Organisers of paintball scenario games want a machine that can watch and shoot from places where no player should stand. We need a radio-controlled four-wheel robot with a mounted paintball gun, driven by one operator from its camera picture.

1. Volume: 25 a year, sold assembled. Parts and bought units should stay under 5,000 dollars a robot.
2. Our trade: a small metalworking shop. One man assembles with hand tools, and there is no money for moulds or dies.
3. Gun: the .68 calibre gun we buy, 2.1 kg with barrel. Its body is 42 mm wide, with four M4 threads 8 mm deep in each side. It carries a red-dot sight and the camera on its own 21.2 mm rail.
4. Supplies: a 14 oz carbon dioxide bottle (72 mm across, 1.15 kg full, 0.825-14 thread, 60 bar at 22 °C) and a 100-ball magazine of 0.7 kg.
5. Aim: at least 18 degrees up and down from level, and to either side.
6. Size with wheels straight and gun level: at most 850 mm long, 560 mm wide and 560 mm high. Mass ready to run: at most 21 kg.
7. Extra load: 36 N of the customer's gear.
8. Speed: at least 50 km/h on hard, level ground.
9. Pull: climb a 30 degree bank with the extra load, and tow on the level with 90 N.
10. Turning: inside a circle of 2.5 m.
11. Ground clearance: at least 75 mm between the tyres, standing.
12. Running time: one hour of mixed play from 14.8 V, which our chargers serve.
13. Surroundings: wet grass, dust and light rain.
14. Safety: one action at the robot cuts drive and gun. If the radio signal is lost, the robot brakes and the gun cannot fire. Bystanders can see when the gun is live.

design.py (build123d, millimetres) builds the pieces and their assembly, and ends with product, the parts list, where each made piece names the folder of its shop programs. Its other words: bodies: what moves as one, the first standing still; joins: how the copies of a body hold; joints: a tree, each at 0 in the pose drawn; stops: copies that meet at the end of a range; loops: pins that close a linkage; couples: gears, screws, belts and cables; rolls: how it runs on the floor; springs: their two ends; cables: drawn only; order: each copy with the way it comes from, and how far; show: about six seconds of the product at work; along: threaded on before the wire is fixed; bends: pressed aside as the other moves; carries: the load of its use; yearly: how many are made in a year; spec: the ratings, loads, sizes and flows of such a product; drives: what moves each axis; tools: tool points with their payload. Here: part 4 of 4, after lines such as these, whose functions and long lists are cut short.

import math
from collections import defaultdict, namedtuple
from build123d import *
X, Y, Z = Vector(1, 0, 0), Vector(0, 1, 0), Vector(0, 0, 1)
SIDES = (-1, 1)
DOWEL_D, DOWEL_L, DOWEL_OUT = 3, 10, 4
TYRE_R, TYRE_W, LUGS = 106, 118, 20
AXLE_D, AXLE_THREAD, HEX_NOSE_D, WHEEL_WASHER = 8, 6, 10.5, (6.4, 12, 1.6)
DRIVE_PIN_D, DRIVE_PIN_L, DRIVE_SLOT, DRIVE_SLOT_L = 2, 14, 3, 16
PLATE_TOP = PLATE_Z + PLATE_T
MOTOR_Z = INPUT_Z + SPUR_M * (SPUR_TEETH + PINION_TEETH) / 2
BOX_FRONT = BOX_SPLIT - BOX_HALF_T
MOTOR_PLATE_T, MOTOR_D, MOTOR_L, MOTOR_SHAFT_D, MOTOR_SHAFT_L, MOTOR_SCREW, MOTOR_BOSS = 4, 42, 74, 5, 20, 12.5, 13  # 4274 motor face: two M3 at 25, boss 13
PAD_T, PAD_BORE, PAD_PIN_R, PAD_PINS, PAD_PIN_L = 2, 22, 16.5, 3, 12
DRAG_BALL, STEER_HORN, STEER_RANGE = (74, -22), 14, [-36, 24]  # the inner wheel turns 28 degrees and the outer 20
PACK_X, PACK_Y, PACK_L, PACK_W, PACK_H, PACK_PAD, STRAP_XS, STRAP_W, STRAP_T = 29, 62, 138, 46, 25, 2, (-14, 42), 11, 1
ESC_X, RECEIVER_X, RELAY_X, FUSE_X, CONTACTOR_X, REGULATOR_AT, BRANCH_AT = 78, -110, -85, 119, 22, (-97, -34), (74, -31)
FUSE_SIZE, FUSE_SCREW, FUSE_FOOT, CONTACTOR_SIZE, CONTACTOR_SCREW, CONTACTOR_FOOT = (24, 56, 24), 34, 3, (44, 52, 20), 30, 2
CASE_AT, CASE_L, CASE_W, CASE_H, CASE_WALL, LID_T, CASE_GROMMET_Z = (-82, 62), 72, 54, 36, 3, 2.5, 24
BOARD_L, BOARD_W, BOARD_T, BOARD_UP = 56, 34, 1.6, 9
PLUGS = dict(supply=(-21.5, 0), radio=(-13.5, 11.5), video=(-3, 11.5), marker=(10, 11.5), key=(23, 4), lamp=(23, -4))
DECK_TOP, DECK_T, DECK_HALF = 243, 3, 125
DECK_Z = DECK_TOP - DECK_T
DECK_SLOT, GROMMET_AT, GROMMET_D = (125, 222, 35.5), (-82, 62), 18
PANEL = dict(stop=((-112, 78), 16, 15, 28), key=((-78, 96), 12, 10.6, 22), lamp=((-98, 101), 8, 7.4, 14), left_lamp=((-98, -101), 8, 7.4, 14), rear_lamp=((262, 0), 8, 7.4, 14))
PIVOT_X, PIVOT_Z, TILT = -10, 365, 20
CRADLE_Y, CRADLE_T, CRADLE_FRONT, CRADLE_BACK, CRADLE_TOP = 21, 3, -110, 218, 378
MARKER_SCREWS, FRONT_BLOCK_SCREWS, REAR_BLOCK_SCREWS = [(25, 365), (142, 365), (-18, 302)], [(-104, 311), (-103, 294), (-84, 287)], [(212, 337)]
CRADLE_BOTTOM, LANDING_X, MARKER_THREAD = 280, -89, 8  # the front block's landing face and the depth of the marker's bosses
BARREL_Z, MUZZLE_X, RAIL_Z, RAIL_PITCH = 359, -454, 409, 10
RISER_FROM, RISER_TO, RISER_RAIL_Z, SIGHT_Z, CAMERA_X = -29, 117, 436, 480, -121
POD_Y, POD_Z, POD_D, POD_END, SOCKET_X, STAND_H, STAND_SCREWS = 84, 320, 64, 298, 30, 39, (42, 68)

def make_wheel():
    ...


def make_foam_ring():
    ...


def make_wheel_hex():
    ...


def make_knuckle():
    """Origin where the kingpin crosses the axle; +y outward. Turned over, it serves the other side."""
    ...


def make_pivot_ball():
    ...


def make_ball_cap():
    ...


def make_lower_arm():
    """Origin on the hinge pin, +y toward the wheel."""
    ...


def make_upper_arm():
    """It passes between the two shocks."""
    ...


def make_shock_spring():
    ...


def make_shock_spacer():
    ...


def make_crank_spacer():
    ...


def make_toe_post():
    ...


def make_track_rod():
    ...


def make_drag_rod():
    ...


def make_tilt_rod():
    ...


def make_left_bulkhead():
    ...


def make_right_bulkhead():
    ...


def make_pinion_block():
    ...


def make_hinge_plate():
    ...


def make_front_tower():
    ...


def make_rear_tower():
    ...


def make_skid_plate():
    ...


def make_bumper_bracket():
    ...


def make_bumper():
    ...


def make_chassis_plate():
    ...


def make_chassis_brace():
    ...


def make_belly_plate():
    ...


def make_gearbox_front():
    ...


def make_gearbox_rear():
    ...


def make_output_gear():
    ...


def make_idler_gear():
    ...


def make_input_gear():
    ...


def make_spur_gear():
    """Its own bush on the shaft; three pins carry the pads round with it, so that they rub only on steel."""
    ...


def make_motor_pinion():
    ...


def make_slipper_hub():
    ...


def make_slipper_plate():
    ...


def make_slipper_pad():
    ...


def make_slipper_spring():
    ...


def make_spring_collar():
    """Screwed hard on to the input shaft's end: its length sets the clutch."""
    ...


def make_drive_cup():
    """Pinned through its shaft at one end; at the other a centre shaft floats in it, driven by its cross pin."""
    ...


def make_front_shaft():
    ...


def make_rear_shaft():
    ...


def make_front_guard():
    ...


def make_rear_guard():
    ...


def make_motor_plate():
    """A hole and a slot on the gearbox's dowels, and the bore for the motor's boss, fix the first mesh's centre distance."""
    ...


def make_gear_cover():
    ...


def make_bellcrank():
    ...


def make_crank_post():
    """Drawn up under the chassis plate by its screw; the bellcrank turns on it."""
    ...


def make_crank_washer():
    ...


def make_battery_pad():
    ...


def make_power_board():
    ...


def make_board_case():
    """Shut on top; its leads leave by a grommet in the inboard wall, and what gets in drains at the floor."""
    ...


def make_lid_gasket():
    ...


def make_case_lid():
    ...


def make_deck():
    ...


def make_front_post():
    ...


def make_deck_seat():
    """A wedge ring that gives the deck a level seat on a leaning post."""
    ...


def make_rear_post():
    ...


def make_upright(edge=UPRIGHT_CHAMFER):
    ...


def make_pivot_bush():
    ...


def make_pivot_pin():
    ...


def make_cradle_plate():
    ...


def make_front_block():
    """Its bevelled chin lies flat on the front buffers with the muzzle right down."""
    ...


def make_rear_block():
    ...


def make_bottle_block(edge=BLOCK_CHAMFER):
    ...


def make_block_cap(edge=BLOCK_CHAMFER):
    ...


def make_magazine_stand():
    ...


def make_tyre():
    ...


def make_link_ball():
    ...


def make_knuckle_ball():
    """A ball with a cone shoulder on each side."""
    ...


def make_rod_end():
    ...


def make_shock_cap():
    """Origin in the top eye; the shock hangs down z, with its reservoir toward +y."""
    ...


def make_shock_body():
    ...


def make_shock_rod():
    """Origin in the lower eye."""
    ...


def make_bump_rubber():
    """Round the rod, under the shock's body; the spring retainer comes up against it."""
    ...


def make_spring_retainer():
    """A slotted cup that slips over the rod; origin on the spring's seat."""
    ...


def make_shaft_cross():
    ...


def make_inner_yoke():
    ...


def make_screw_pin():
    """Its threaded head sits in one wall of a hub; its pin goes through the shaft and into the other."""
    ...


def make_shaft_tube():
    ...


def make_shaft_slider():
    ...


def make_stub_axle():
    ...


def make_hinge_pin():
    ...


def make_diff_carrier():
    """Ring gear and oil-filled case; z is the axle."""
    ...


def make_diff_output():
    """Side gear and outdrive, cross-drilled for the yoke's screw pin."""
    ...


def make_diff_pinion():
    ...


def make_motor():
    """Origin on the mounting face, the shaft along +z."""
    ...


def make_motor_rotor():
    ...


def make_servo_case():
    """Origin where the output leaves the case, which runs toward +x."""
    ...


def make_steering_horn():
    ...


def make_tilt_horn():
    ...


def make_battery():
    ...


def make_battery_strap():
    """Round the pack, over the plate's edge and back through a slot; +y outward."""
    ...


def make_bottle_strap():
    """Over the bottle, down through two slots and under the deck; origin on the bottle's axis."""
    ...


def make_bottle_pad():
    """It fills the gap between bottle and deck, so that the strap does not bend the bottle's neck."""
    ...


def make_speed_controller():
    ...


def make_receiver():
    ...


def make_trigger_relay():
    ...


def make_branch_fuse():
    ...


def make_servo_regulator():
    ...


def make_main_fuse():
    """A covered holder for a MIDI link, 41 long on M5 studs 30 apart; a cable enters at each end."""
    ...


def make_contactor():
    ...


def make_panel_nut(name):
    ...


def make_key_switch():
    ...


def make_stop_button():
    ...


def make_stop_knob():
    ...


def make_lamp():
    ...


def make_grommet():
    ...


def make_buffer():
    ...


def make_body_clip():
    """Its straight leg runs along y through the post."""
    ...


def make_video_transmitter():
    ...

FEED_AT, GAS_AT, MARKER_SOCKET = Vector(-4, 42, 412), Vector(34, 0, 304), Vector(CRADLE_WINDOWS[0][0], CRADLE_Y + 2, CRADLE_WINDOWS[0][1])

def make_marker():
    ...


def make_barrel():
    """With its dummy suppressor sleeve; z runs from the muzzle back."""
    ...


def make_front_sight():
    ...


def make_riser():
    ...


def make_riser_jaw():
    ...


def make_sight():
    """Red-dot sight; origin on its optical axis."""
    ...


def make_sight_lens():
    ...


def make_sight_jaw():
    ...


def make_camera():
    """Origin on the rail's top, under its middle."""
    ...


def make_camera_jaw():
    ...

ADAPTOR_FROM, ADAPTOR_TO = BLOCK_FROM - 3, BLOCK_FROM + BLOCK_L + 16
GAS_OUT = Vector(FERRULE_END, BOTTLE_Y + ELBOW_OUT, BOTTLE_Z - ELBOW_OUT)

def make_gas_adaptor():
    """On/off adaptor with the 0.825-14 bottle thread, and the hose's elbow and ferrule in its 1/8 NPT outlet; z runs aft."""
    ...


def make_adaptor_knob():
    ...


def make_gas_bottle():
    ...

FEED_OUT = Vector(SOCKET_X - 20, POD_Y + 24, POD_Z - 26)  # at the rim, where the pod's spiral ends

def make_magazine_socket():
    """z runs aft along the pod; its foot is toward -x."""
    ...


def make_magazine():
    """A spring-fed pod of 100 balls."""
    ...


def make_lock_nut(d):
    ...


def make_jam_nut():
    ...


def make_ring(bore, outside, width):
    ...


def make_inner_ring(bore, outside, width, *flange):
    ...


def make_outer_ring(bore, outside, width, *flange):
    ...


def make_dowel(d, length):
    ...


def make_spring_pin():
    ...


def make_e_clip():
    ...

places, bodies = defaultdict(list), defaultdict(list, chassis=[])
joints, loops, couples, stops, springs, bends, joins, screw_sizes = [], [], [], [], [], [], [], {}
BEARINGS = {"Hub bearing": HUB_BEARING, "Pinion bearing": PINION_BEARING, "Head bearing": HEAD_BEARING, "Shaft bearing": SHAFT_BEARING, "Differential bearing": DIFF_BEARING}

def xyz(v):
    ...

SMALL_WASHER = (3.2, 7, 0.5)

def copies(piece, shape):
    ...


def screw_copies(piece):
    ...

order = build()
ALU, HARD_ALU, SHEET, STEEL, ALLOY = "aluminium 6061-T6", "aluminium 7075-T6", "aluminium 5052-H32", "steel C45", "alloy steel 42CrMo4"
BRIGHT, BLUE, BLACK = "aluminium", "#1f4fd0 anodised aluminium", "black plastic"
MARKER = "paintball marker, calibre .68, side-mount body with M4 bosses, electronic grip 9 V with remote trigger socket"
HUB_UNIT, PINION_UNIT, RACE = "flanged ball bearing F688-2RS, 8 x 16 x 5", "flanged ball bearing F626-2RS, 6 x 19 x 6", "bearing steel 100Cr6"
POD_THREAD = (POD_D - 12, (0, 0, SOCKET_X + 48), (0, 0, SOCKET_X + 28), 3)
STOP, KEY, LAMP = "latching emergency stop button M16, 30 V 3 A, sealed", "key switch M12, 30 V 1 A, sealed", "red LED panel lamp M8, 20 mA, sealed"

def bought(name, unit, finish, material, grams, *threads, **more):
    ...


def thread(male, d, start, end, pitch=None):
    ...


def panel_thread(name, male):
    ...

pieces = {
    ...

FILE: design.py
    **bought("Key switch", KEY, "chrome", "zinc", 13, panel_thread("key", True)), **bought("Key nut", KEY, "chrome", "zinc", 1, panel_thread("key", False)),
    **bought("Warning lamp", LAMP, "#c0281e plastic", "PC", 2, panel_thread("lamp", True)), **bought("Lamp nut", LAMP, "chrome", "zinc", 1, panel_thread("lamp", False)),
    **bought("Grommet", "rubber grommet 18 x 12", "black rubber", "rubber", 1), **bought("Body clip", "body clip, wire 1.5", "steel", "spring steel", 1, flexible=True),
    **bought("Buffer", "rubber buffer 15 x 15 with a bonded steel M4 insert", "black rubber", "rubber", 5, thread(False, 4, (0, 0, 0), (0, 0, 6))),
    **bought("Drive pin", "hardened dowel pin ISO 8734 2 x 14", "steel", RACE, 0.3), **bought("Spring pin", "slotted spring pin ISO 8752 2.5 x 12", "blackened steel", "spring steel", 0.3),
    **bought("Video transmitter", "video transmitter 9 V 2 W with stub antenna", BLACK, "ABS", 35),
    **bought("Marker", MARKER, "#18181b paint", ALU, 1750, *[thread(False, 4, (x, s * CRADLE_Y, z), (x, s * (CRADLE_Y - MARKER_THREAD), z)) for x, z in [*MARKER_SCREWS, (PIVOT_X, PIVOT_Z)] for s in SIDES]),
    **bought("Barrel", MARKER, "#18181b paint", ALU, 280), **bought("Front sight", MARKER, "#18181b paint", ALU, 70),
    **bought("Riser", "rail riser 146 with clamp", "#18181b paint", ALU, 150), **bought("Riser jaw", "rail riser 146 with clamp", "#18181b paint", ALU, 35),
    **bought("Sight", "red-dot sight with rail clamp", "#18181b paint", ALU, 340), **bought("Sight jaw", "red-dot sight with rail clamp", "#18181b paint", ALU, 25),
    **bought("Sight lens", "red-dot sight with rail clamp", "#ff7a1a plastic", "glass", 5),
    **bought("Camera", "infrared colour camera 9 V 2 W with rail clamp", "#26262a plastic", ALU, 80), **bought("Camera jaw", "infrared colour camera 9 V 2 W with rail clamp", "#26262a plastic", ALU, 8),
    **bought("Gas adaptor", "on/off bottle adaptor 0.825-14", "brass", "brass C360", 255, thread(False, 20.96, (0, 0, ADAPTOR_TO), (0, 0, ADAPTOR_TO - 12), 1.814)),
    **bought("Adaptor knob", "on/off bottle adaptor 0.825-14", "#8f9440 paint", ALU, 20),
    **bought("Gas bottle", "carbon dioxide bottle 14 oz with pin valve, burst disc and anti-siphon tube, filled", "black paint", ALU, 1150, thread(True, 20.96, (0, 0, ADAPTOR_TO - 11), (0, 0, ADAPTOR_TO), 1.814)),
    **bought("Magazine socket", "spring-fed paintball magazine, 100 balls, filled", BLACK, "PA6", 130, *[thread(False, 4, (STAND_H + DECK_TOP - POD_Z, 0, z), (STAND_H + DECK_TOP - POD_Z + 9, 0, z)) for z in STAND_SCREWS],
             thread(False, *POD_THREAD)),
    **bought("Magazine", "spring-fed paintball magazine, 100 balls, filled", "#a39784 plastic", "PC", 560, thread(True, *POD_THREAD)),
    **bought("Hub bearing inner", HUB_UNIT, "steel", RACE, 1.4), **bought("Hub bearing outer", HUB_UNIT, "steel", RACE, 3),
    **bought("Pinion bearing inner", PINION_UNIT, "steel", RACE, 2.4), **bought("Pinion bearing outer", PINION_UNIT, "steel", RACE, 6.8),
    **{f"{kind} {ring}": {"bought": unit} for kind, unit in (("Shaft bearing", "BEARING 626"), ("Head bearing", "BEARING 608"), ("Differential bearing", "BEARING 6800")) for ring in ("inner", "outer")},
    **{name: {"bought": f"{standard} {'' if standard == 'TAPPING' else 'M'}{d}x{length}"} for name, (standard, d, length) in screw_sizes.items()},
    **{name: {"bought": unit} for name, unit in (("Lock nut M3", "ISO10511 M3"), ("Lock nut M6", "ISO7040 M6"), ("Jam nut", "ISO4032 M4"), ("Wheel washer", "ISO7089 M6"), ("Anchor washer", "ISO7089 M3"),
                                                 ("Link washer", "ISO7089 M3"), ("E-clip", "DIN6799 3.2"), ("Dowel", f"ISO2338 {DOWEL_D}x{DOWEL_L}"), ("Pad pin", f"ISO2338 {DOWEL_D}x{PAD_PIN_L}"))},
}


def cable(d, finish, *points):
    """Points are (x, y, z), on the chassis, or (body, (x, y, z)); a direction may follow, else the cable runs smoothly through."""
    rows = [("chassis", p) if not isinstance(p[0], str) else p for p in points]
    spots = [Vector(row[1]) for row in rows]
    ways = [row[2] if len(row) > 2 else (spots[min(k + 1, len(rows) - 1)] - spots[k]).normalized() + (spots[k] - spots[max(k - 1, 0)]).normalized() if 0 < k < len(rows) - 1
            else spots[min(k + 1, len(rows) - 1)] - spots[max(k - 1, 0)] for k, row in enumerate(rows)]
    return {"d": d, "finish": finish, "through": [[row[0], xyz(spot), xyz(Vector(way).normalized())] for row, spot, way in zip(rows, spots, ways)]}


def fixed(at, way):
    return ("chassis", at, way)


def out_of_case(plug, turn):
    """From a plug on the board through the case's grommet, at this angle round its bore."""
    (x, y), dx, dz = PLUGS[plug], 3.6 * math.cos(math.radians(turn)), 3.6 * math.sin(math.radians(turn))
    return [fixed((CASE_AT[0] + x, CASE_AT[1] + y, PLATE_TOP + BOARD_UP + BOARD_T), Z),
            *[fixed((CASE_AT[0] + dx, CASE_AT[1] - CASE_W / 2 + dy, PLATE_TOP + CASE_GROMMET_Z + dz), -Y) for dy in (CASE_WALL + 2, -2)]]


def terminal(name):
    at, *_, deep = PANEL[name]
    return fixed((*at, DECK_TOP - deep), Z)


def up_to_cradle(dx, dy, z):
    """Through the grommet, in a slack loop past the pivot, and on to the right cradle plate."""
    x, y = GROMMET_AT[0] + dx, GROMMET_AT[1] + dy
    return [fixed((x, y, DECK_Z - 12), Z), fixed((x, y, DECK_TOP + 12), Z), (x + 10 + dx, y - 3 + dy, z - 45), ("tilt", (-15, 50 + dy, z)), ("tilt", (50, 28, z), X)]


RED, DARK = "#c0281e plastic", "black rubber"
PACK_END, PACK_LEAD_Z, MOTOR_END = PACK_X + PACK_L / 2, PLATE_TOP + PACK_PAD + 12, BOX_FRONT + MOTOR_L
ESC_TOP, CONTACTOR_TOP, RADIO_TOP, REGULATOR_TOP = (PLATE_TOP + high for high in (26, CONTACTOR_SIZE[2], 15, 17))
POLES = ((-1, RED), (1, DARK))

# Rails. 14.8 V, 120 A and 180 A peak: two packs in series, with the 150 A fuse in the link between them, in 8 AWG through the contactor to the speed controller, which drives and brakes the motor and runs its own fan.
# Stop loop: the contactor conducts only while the stop button on the deck is out. Pressing it, or a broken lead, cuts the motor, both servos and the marker; it is also the main switch.
# 14.8 V, 10 A: the contactor's auxiliary output, through the branch fuse to the servo regulator, and on from its terminals to the power board and its 2 A fuse.
# 6 V, 10 A and 15 A peak: the servo regulator, whose own ports feed the steering servo and the tilt servo, 5 A each at stall; only their signals and ground come from the receiver.
# 5 V, 1 A: the board's first converter, to the receiver, the trigger relay and the controller's opto input, so that no servo can pull the radio down.
# 9 V, 1 A: the board's second converter, to the video transmitter and on to the camera.
# 9 V, switched: through the key switch and a transistor that the receiver's switch output holds on, to the marker's grip and the three warning lamps, which are wired in parallel.
# Fire: the receiver's fire channel works the trigger relay, whose contact closes the marker's remote trigger input.
# When the signal is lost the receiver brakes the drive, the relay opens and the transistor drops the marker's supply.
# Leads that run together as one flat or sheathed cable are drawn as one, and their plugs, their ties and the silicone that seals the case's grommet are not drawn
cables = [
    *[cable(5, RED, fixed((PACK_END, s * 54, PACK_LEAD_Z), X), fixed((FUSE_X, s * 33, PACK_LEAD_Z), -s * Y), fixed((FUSE_X, s * FUSE_SIZE[1] / 2, PACK_LEAD_Z), -s * Y)) for s in SIDES],
    *[cable(5, finish, fixed((PACK_END, s * 72, PACK_LEAD_Z), X), fixed((PACK_END + 18, s * 71, PACK_LEAD_Z + 18), Z), fixed((PACK_END, s * 68, PACK_LEAD_Z + 36), (-1, -s * 0.15, 0)), (40, s * 48, 191),
            fixed((CONTACTOR_X - 12, s * 20, CONTACTOR_TOP), -Z)) for s, finish in POLES],
    *[cable(5, finish, fixed((CONTACTOR_X + 12, s * 20, CONTACTOR_TOP), Z), fixed((54, s * 27, 184), (1, s * 0.3, 0.25)), fixed((82, s * 29, 188), (1, -s * 0.2, 0)), fixed((ESC_X + 25, s * 19, ESC_TOP), -Z))
      for s, finish in POLES],
    *[cable(5, finish, fixed((MOTOR_END, y, MOTOR_Z - 2), X), fixed((ESC_X - 24, y, MOTOR_Z - 20), -Z), fixed((ESC_X - 24, y, ESC_TOP), -Z)) for y, finish in ((-10, "#e08a1e plastic"), (0, RED), (10, DARK))],
    # Branch supply, to the regulator and the board
    cable(2, RED, fixed((CONTACTOR_X + 22, -24.5, 151), X), fixed((BRANCH_AT[0] - 15, BRANCH_AT[1] + 2, 151), X)),
    cable(2, RED, fixed((BRANCH_AT[0] + 11, BRANCH_AT[1], 157), Z), fixed((73, -38, 174), (-1, -0.3, 0)), (20, -46, 175), (-45, -44, 177), fixed((REGULATOR_AT[0] + 19, REGULATOR_AT[1] - 6, REGULATOR_TOP), -Z)),
    cable(2, DARK, fixed((CONTACTOR_X - 19, -23, CONTACTOR_TOP), Z), (-14, -37, 178), (-45, -41, 180), fixed((REGULATOR_AT[0] + 19, REGULATOR_AT[1] - 2, REGULATOR_TOP), -Z)),
    cable(3, RED, *out_of_case("supply", 180), (-93, 14, 175), fixed((-94, -10, 180), -Y), fixed((REGULATOR_AT[0] + 13, REGULATOR_AT[1] + 5, REGULATOR_TOP), -Z)),
    # Stop loop, key switch and warning lamp
    cable(2.4, "#e8c21a plastic", fixed((CONTACTOR_X - 19, 23, CONTACTOR_TOP), Z), (-14, 39, 184), (-50, 56, 192), (-92, 76, 196), terminal("stop")),
    cable(2, DARK, *out_of_case("key", 0), fixed((-75, 22, 179), Z), (-74, 42, 197), (-76, 78, 203), terminal("key")),
    cable(2, DARK, *out_of_case("lamp", -60), fixed((-77, 16, 179), Z), (-70, 42, 201), (-86, 84, 208), terminal("lamp")),
    cable(2, DARK, fixed((-100.1, 101, 229), -Z), (-99, 84, 213), (-99, 50, 223), (-99, -50, 223), (-99, -84, 213), terminal("left_lamp")),
    cable(2, DARK, fixed((-95.9, -101, 229), -Z), (-78, -88, 213), (-40, -66, 223), (100, -62, 226), (190, -58, 226), (245, -26, 216), terminal("rear_lamp")),
    # Receiver: its supply and enable, then the signals to the regulator's ports, the trigger relay and the speed controller
    cable(2.4, RED, *out_of_case("radio", -120), fixed((-96, 20, 168), (-1, -0.4, 0.15)), fixed((RECEIVER_X - 2, 14, RADIO_TOP), -Z)),
    cable(2.4, RED, fixed((RECEIVER_X - 8, -8, RADIO_TOP), Z), fixed((-117, -18, 170), -Y), fixed((REGULATOR_AT[0] - 19, REGULATOR_AT[1] + 6, REGULATOR_TOP), -Z)),
    cable(2, RED, fixed((RECEIVER_X + 2, -4, RADIO_TOP), Z), fixed((-100, -6, 166), X), fixed((RELAY_X - 6.5, -8, RADIO_TOP), -Z)),
    cable(2.4, "#d8502a plastic", fixed((RECEIVER_X, -14, RADIO_TOP), Z), (-98, -30, 186), (-56, -47, 186), (-10, -52, 180), (30, -46, 180), fixed((50, -35, 172), (0.8, 0.4, -0.6)), fixed((ESC_X - 17, -23, 165), Y)),
    # Servos
    cable(2.4, RED, fixed((REGULATOR_AT[0] - 13, REGULATOR_AT[1] - 5, REGULATOR_TOP), Z), (-96, -48, 190), (-72, -55, 191), fixed((-60, -58, 176), -Z), fixed((-72, -58, 164), -X)),
    cable(2.4, RED, fixed((REGULATOR_AT[0] - 13, REGULATOR_AT[1] + 2, REGULATOR_TOP), Z), (-113, -12, 196), (-104, 34, 208), *up_to_cradle(-2, -2, 358), ("tilt", (170, 28, 358)), ("tilt", (192, 29, 333), -Z)),
    # Video, the marker's supply and its trigger
    cable(2.4, DARK, *out_of_case("video", 120), fixed((-84, 23, 181), Z), (-83, 44, 209), *up_to_cradle(2, -2, 354), ("tilt", (190, 32, 352)), ("tilt", (222, 30, 332)), ("tilt", (230, 14, 322), -Y)),
    cable(2.4, DARK, *out_of_case("marker", 60), fixed((-80, 23, 181), Z), (-78, 47, 207), *up_to_cradle(2, 2, 346), ("tilt", (88, 38, 341)), ("tilt", MARKER_SOCKET - Z * 3, -Y)),
    cable(2.4, RED, fixed((RELAY_X - 6.5, 13, RADIO_TOP), Z), (-97, 22, 184), (-90, 46, 205), *up_to_cradle(-2, 2, 350), ("tilt", (88, 38, 346)), ("tilt", MARKER_SOCKET + Z * 3, -Y)),
    cable(2.4, DARK, ("tilt", (CAMERA_X + 21, 0, 431), X), ("tilt", (-72, 10, 425)), ("tilt", (-54, 23, 402)), ("tilt", (-24, 26, 385)), ("tilt", (30, 29, 376)), ("tilt", (160, 28, 372)), ("tilt", (222, 28, 346)),
          ("tilt", (232, 14, 334), -Y)),
    # Braided microbore gas hose, which runs straight out of both ferrules and lies in one open loop under the cradle, with slack for the tilt
    cable(5, "stainless steel", fixed(GAS_OUT, X), fixed((88, -22, 258), (0, 2, 1)), ("tilt", GAS_AT, -X)),
    # The magazine's corrugated feed hose, 19 inside, in one half turn of radius 67
    cable(22, "#5c5048 plastic", fixed(FEED_OUT, -X), fixed((FEED_AT.X, FEED_OUT.Y, FEED_OUT.Z), -X), fixed((-71, 75, 353), (0, -66, 118)), ("tilt", FEED_AT, X)),
]

WHEEL_TURN, SETTLE = round(2 * math.pi * TYRE_R), 0.4
WHEELS = [f"{end} {side} wheel" for end in ("front", "rear") for side in ("left", "right")]

if __name__ == "__main__":
    assembly = Compound(children=[
        *copies("Deck", make_deck()),  # Deck
        *copies("Upright", make_upright()),  # Upright
        *copies("Cradle plate", make_cradle_plate()),  # Cradle plate
        *copies("Front block", make_front_block()),  # Front block
        *copies("Rear block", make_rear_block()),  # Rear block
        *copies("Pivot bush", make_pivot_bush()),  # Pivot bush
        *copies("Pivot pin", make_pivot_pin()),  # Pivot pin
        *copies("Bottle block", make_bottle_block()),  # Bottle block
        *copies("Block cap", make_block_cap()),  # Block cap
        *copies("Magazine stand", make_magazine_stand()),  # Magazine stand
        *copies("Front post", make_front_post()),  # Front post
        *copies("Rear post", make_rear_post()),  # Rear post
        *copies("Deck seat", make_deck_seat()),  # Deck seat
        *copies("Chassis plate", make_chassis_plate()),  # Chassis plate
        *copies("Chassis brace", make_chassis_brace()),  # Chassis brace
        *copies("Belly plate", make_belly_plate()),  # Belly plate
        *copies("Left bulkhead", make_left_bulkhead()),  # Left bulkhead
        *copies("Right bulkhead", make_right_bulkhead()),  # Right bulkhead
        *copies("Pinion block", make_pinion_block()),  # Pinion block
        *copies("Hinge plate", make_hinge_plate()),  # Hinge plate
        *copies("Front tower", make_front_tower()),  # Front tower
        *copies("Rear tower", make_rear_tower()),  # Rear tower
        *copies("Skid plate", make_skid_plate()),  # Skid plate
        *copies("Bumper", make_bumper()),  # Bumper
        *copies("Bumper bracket", make_bumper_bracket()),  # Bumper bracket
        *copies("Lower arm", make_lower_arm()),  # Lower arm
        *copies("Upper arm", make_upper_arm()),  # Upper arm
        *copies("Knuckle", make_knuckle()),  # Knuckle
        *copies("Pivot ball", make_pivot_ball()),  # Pivot ball
        *copies("Ball cap", make_ball_cap()),  # Ball cap
        *copies("Wheel", make_wheel()),  # Wheel
        *copies("Wheel hex", make_wheel_hex()),  # Wheel hex
        *copies("Shock spring", make_shock_spring()),  # Shock spring
        *copies("Shock spacer", make_shock_spacer()),  # Shock spacer
        *copies("Crank spacer", make_crank_spacer()),  # Crank spacer
        *copies("Toe post", make_toe_post()),  # Toe post
        *copies("Bellcrank", make_bellcrank()),  # Bellcrank
        *copies("Crank post", make_crank_post()),  # Crank post
        *copies("Crank washer", make_crank_washer()),  # Crank washer
        *copies("Track rod", make_track_rod()),  # Track rod
        *copies("Drag rod", make_drag_rod()),  # Drag rod
        *copies("Tilt rod", make_tilt_rod()),  # Tilt rod
        *copies("Gearbox front", make_gearbox_front()),  # Gearbox front
        *copies("Gearbox rear", make_gearbox_rear()),  # Gearbox rear
        *copies("Motor plate", make_motor_plate()),  # Motor plate
        *copies("Gear cover", make_gear_cover()),  # Gear cover
        *copies("Output gear", make_output_gear()),  # Output gear
        *copies("Idler gear", make_idler_gear()),  # Idler gear
        *copies("Input gear", make_input_gear()),  # Input gear
        *copies("Spur gear", make_spur_gear()),  # Spur gear
        *copies("Motor pinion", make_motor_pinion()),  # Motor pinion
        *copies("Slipper hub", make_slipper_hub()),  # Slipper hub
        *copies("Slipper plate", make_slipper_plate()),  # Slipper plate
        *copies("Slipper pad", make_slipper_pad()),  # Slipper pad
        *copies("Slipper spring", make_slipper_spring()),  # Slipper spring
        *copies("Spring collar", make_spring_collar()),  # Spring collar
        *copies("Drive cup", make_drive_cup()),  # Drive cup
        *copies("Front guard", make_front_guard()),  # Front guard
        *copies("Rear guard", make_rear_guard()),  # Rear guard
        *copies("Front shaft", make_front_shaft()),  # Front shaft
        *copies("Rear shaft", make_rear_shaft()),  # Rear shaft
        *copies("Foam ring", make_foam_ring()),  # Foam ring
        *copies("Battery pad", make_battery_pad()),  # Battery pad
        *copies("Power board", make_power_board()),  # Power board
        *copies("Board case", make_board_case()),  # Board case
        *copies("Case lid", make_case_lid()),  # Case lid
        *copies("Lid gasket", make_lid_gasket()),  # Lid gasket
        *copies("Tyre", make_tyre()),  # Tyre
        *copies("Shock cap", make_shock_cap()),  # Shock cap
        *copies("Shock body", make_shock_body()),  # Shock body
        *copies("Shock rod", make_shock_rod()),  # Shock rod
        *copies("Shock ball", make_link_ball()),  # Shock ball
        *copies("Spring retainer", make_spring_retainer()),  # Spring retainer
        *copies("Bump rubber", make_bump_rubber()),  # Bump rubber
        *copies("Rod end", make_rod_end()),  # Rod end
        *copies("Rod end ball", make_link_ball()),  # Rod end ball
        *copies("Knuckle rod end", make_rod_end()),  # Knuckle rod end
        *copies("Knuckle ball", make_knuckle_ball()),  # Knuckle ball
        *copies("Screw pin", make_screw_pin()),  # Screw pin
        *copies("Stub axle", make_stub_axle()),  # Stub axle
        *copies("Shaft cross", make_shaft_cross()),  # Shaft cross
        *copies("Shaft slider", make_shaft_slider()),  # Shaft slider
        *copies("Shaft tube", make_shaft_tube()),  # Shaft tube
        *copies("Inner yoke", make_inner_yoke()),  # Inner yoke
        *copies("Differential carrier", make_diff_carrier()),  # Differential carrier
        *copies("Differential output", make_diff_output()),  # Differential output
        *copies("Differential pinion", make_diff_pinion()),  # Differential pinion
        *copies("Hinge pin", make_hinge_pin()),  # Hinge pin
        *copies("Motor", make_motor()),  # Motor
        *copies("Motor rotor", make_motor_rotor()),  # Motor rotor
        *copies("Steering servo", make_servo_case()),  # Steering servo
        *copies("Steering horn", make_steering_horn()),  # Steering horn
        *copies("Tilt servo", make_servo_case()),  # Tilt servo
        *copies("Tilt horn", make_tilt_horn()),  # Tilt horn
        *copies("Battery", make_battery()),  # Battery
        *copies("Battery strap", make_battery_strap()),  # Battery strap
        *copies("Bottle strap", make_bottle_strap()),  # Bottle strap
        *copies("Bottle pad", make_bottle_pad()),  # Bottle pad
        *copies("Speed controller", make_speed_controller()),  # Speed controller
        *copies("Receiver", make_receiver()),  # Receiver
        *copies("Main fuse", make_main_fuse()),  # Main fuse
        *copies("Branch fuse", make_branch_fuse()),  # Branch fuse
        *copies("Contactor", make_contactor()),  # Contactor
        *copies("Servo regulator", make_servo_regulator()),  # Servo regulator
        *copies("Trigger relay", make_trigger_relay()),  # Trigger relay
        *copies("Stop button", make_stop_button()),  # Stop button
        *copies("Stop knob", make_stop_knob()),  # Stop knob
        *copies("Stop nut", make_panel_nut("stop")),  # Stop nut
        *copies("Key switch", make_key_switch()),  # Key switch
        *copies("Key nut", make_panel_nut("key")),  # Key nut
        *copies("Warning lamp", make_lamp()),  # Warning lamp
        *copies("Lamp nut", make_panel_nut("lamp")),  # Lamp nut
        *copies("Grommet", make_grommet()),  # Grommet
        *copies("Body clip", make_body_clip()),  # Body clip
        *copies("Buffer", make_buffer()),  # Buffer
        *copies("Drive pin", make_dowel(DRIVE_PIN_D, DRIVE_PIN_L)),  # Drive pin
        *copies("Spring pin", make_spring_pin()),  # Spring pin
        *copies("Video transmitter", make_video_transmitter()),  # Video transmitter
        *copies("Marker", make_marker()),  # Marker
        *copies("Barrel", make_barrel()),  # Barrel
        *copies("Front sight", make_front_sight()),  # Front sight
        *copies("Riser", make_riser()),  # Riser
        *copies("Riser jaw", make_riser_jaw()),  # Riser jaw
        *copies("Sight", make_sight()),  # Sight
        *copies("Sight jaw", make_sight_jaw()),  # Sight jaw
        *copies("Sight lens", make_sight_lens()),  # Sight lens
        *copies("Camera", make_camera()),  # Camera
        *copies("Camera jaw", make_camera_jaw()),  # Camera jaw
        *copies("Gas adaptor", make_gas_adaptor()),  # Gas adaptor
        *copies("Adaptor knob", make_adaptor_knob()),  # Adaptor knob
        *copies("Gas bottle", make_gas_bottle()),  # Gas bottle
        *copies("Magazine socket", make_magazine_socket()),  # Magazine socket
        *copies("Magazine", make_magazine()),  # Magazine
        *copies("Hub bearing inner", make_inner_ring(*BEARINGS["Hub bearing"])),  # Hub bearing inner
        *copies("Hub bearing outer", make_outer_ring(*BEARINGS["Hub bearing"])),  # Hub bearing outer
        *copies("Pinion bearing inner", make_inner_ring(*BEARINGS["Pinion bearing"])),  # Pinion bearing inner
        *copies("Pinion bearing outer", make_outer_ring(*BEARINGS["Pinion bearing"])),  # Pinion bearing outer
        *copies("Head bearing inner", make_inner_ring(*BEARINGS["Head bearing"])),  # Head bearing inner
        *copies("Head bearing outer", make_outer_ring(*BEARINGS["Head bearing"])),  # Head bearing outer
        *copies("Shaft bearing inner", make_inner_ring(*BEARINGS["Shaft bearing"])),  # Shaft bearing inner
        *copies("Shaft bearing outer", make_outer_ring(*BEARINGS["Shaft bearing"])),  # Shaft bearing outer
        *copies("Differential bearing inner", make_inner_ring(*BEARINGS["Differential bearing"])),  # Differential bearing inner
        *copies("Differential bearing outer", make_outer_ring(*BEARINGS["Differential bearing"])),  # Differential bearing outer
        *screw_copies("Button screw M3x25"),  # Button screw M3x25
        *screw_copies("Button screw M3x30"),  # Button screw M3x30
        *screw_copies("Button screw M3x8"),  # Button screw M3x8
        *screw_copies("Set screw M3x3"),  # Set screw M3x3
        *screw_copies("Cap screw M3x10"),  # Cap screw M3x10
        *screw_copies("Button screw M4x10"),  # Button screw M4x10
        *screw_copies("Button screw M3x6"),  # Button screw M3x6
        *screw_copies("Button screw M3x10"),  # Button screw M3x10
        *screw_copies("Button screw M3x12"),  # Button screw M3x12
        *screw_copies("Button screw M4x20"),  # Button screw M4x20
        *screw_copies("Countersunk screw M3x10"),  # Countersunk screw M3x10
        *screw_copies("Countersunk screw M4x10"),  # Countersunk screw M4x10
        *screw_copies("Cap screw M3x55"),  # Cap screw M3x55
        *screw_copies("Button screw M3x20"),  # Button screw M3x20
        *screw_copies("Tapping screw 2.9x9.5"),  # Tapping screw 2.9x9.5
        *screw_copies("Button screw M4x8"),  # Button screw M4x8
        *screw_copies("Button screw M4x12"),  # Button screw M4x12
        *screw_copies("Button screw M4x30"),  # Button screw M4x30
        *screw_copies("Cap screw M4x50"),  # Cap screw M4x50
        *screw_copies("Button screw M3x16"),  # Button screw M3x16
        *copies("Lock nut M3", make_lock_nut(3)),  # Lock nut M3
        *copies("Lock nut M6", make_lock_nut(AXLE_THREAD)),  # Lock nut M6
        *copies("Jam nut", make_jam_nut()),  # Jam nut
        *copies("Wheel washer", make_ring(*WHEEL_WASHER)),  # Wheel washer
        *copies("Anchor washer", make_ring(*SMALL_WASHER)),  # Anchor washer
        *copies("Link washer", make_ring(*SMALL_WASHER)),  # Link washer
        *copies("E-clip", make_e_clip()),  # E-clip
        *copies("Dowel", make_dowel(DOWEL_D, DOWEL_L)),  # Dowel
        *copies("Pad pin", make_dowel(DOWEL_D, PAD_PIN_L)),  # Pad pin
    ])

product = {
    "name": "Four-wheel paintball robot",
    "yearly": 25,
    "pieces": pieces,
    "bodies": bodies,
    "joins": joins,
    "joints": joints,
    "loops": loops,
    "couples": couples,
    "stops": stops,
    "springs": springs,
    "bends": bends,
    "rolls": {"along": [-1, 0, 0], "wheels": [[wheel, f"Tyre-{k + 1}"] for k, wheel in enumerate(WHEELS)]},
    "drives": [
        # One motor drives all four wheels, at 21.4 to 1 and 86%, with 4.34 N mm an ampere; the figures are their sum, set down at one wheel
        {"joint": "rear left wheel", "by": ["Motor-1", "Motor rotor-1"], "rated": 9.6, "peak": 14.4, "speed": 9000},
        {"joint": "steering", "by": ["Steering servo-1", "Steering horn-1"], "rated": 1, "peak": 3, "speed": 300},
        {"joint": "tilt", "by": ["Tilt servo-1", "Tilt horn-1"], "rated": 2, "peak": 5.9, "speed": 60},  # the link gives 1.8 to 1 or more
    ],
    "tools": [{"on": "Barrel-1", "at": [MUZZLE_X, 0, BARREL_Z], "payload_kg": 0}],
    "cables": cables,
    "order": order,
    "show": [{"move": {"roll": WHEEL_TURN, **{wheel.replace("wheel", "suspension"): SETTLE for wheel in WHEELS}}, "seconds": 1.6}, {"move": {"steering": STEER_RANGE[1]}, "seconds": 0.5}, {"move": {"steering": STEER_RANGE[0]}, "seconds": 0.8},
             {"move": {"steering": 0, "tilt": TILT}, "seconds": 0.9}, {"move": {"tilt": -TILT}, "seconds": 1.2}, {"move": {"tilt": 0, "roll": 0}, "seconds": 1.6}],
    "carries": [{"on": ["Deck-1"], "newtons": 36}],
    "spec": {"grams": 18100, "size": [None, 508, 508], "volts": 14.8, "run_hours": 1, "loads": [{"on": "Bumper-2", "newtons": 90, "way": [1, 0, 0]}, {"in": "Gas bottle-1", "bar": 60}]},
}
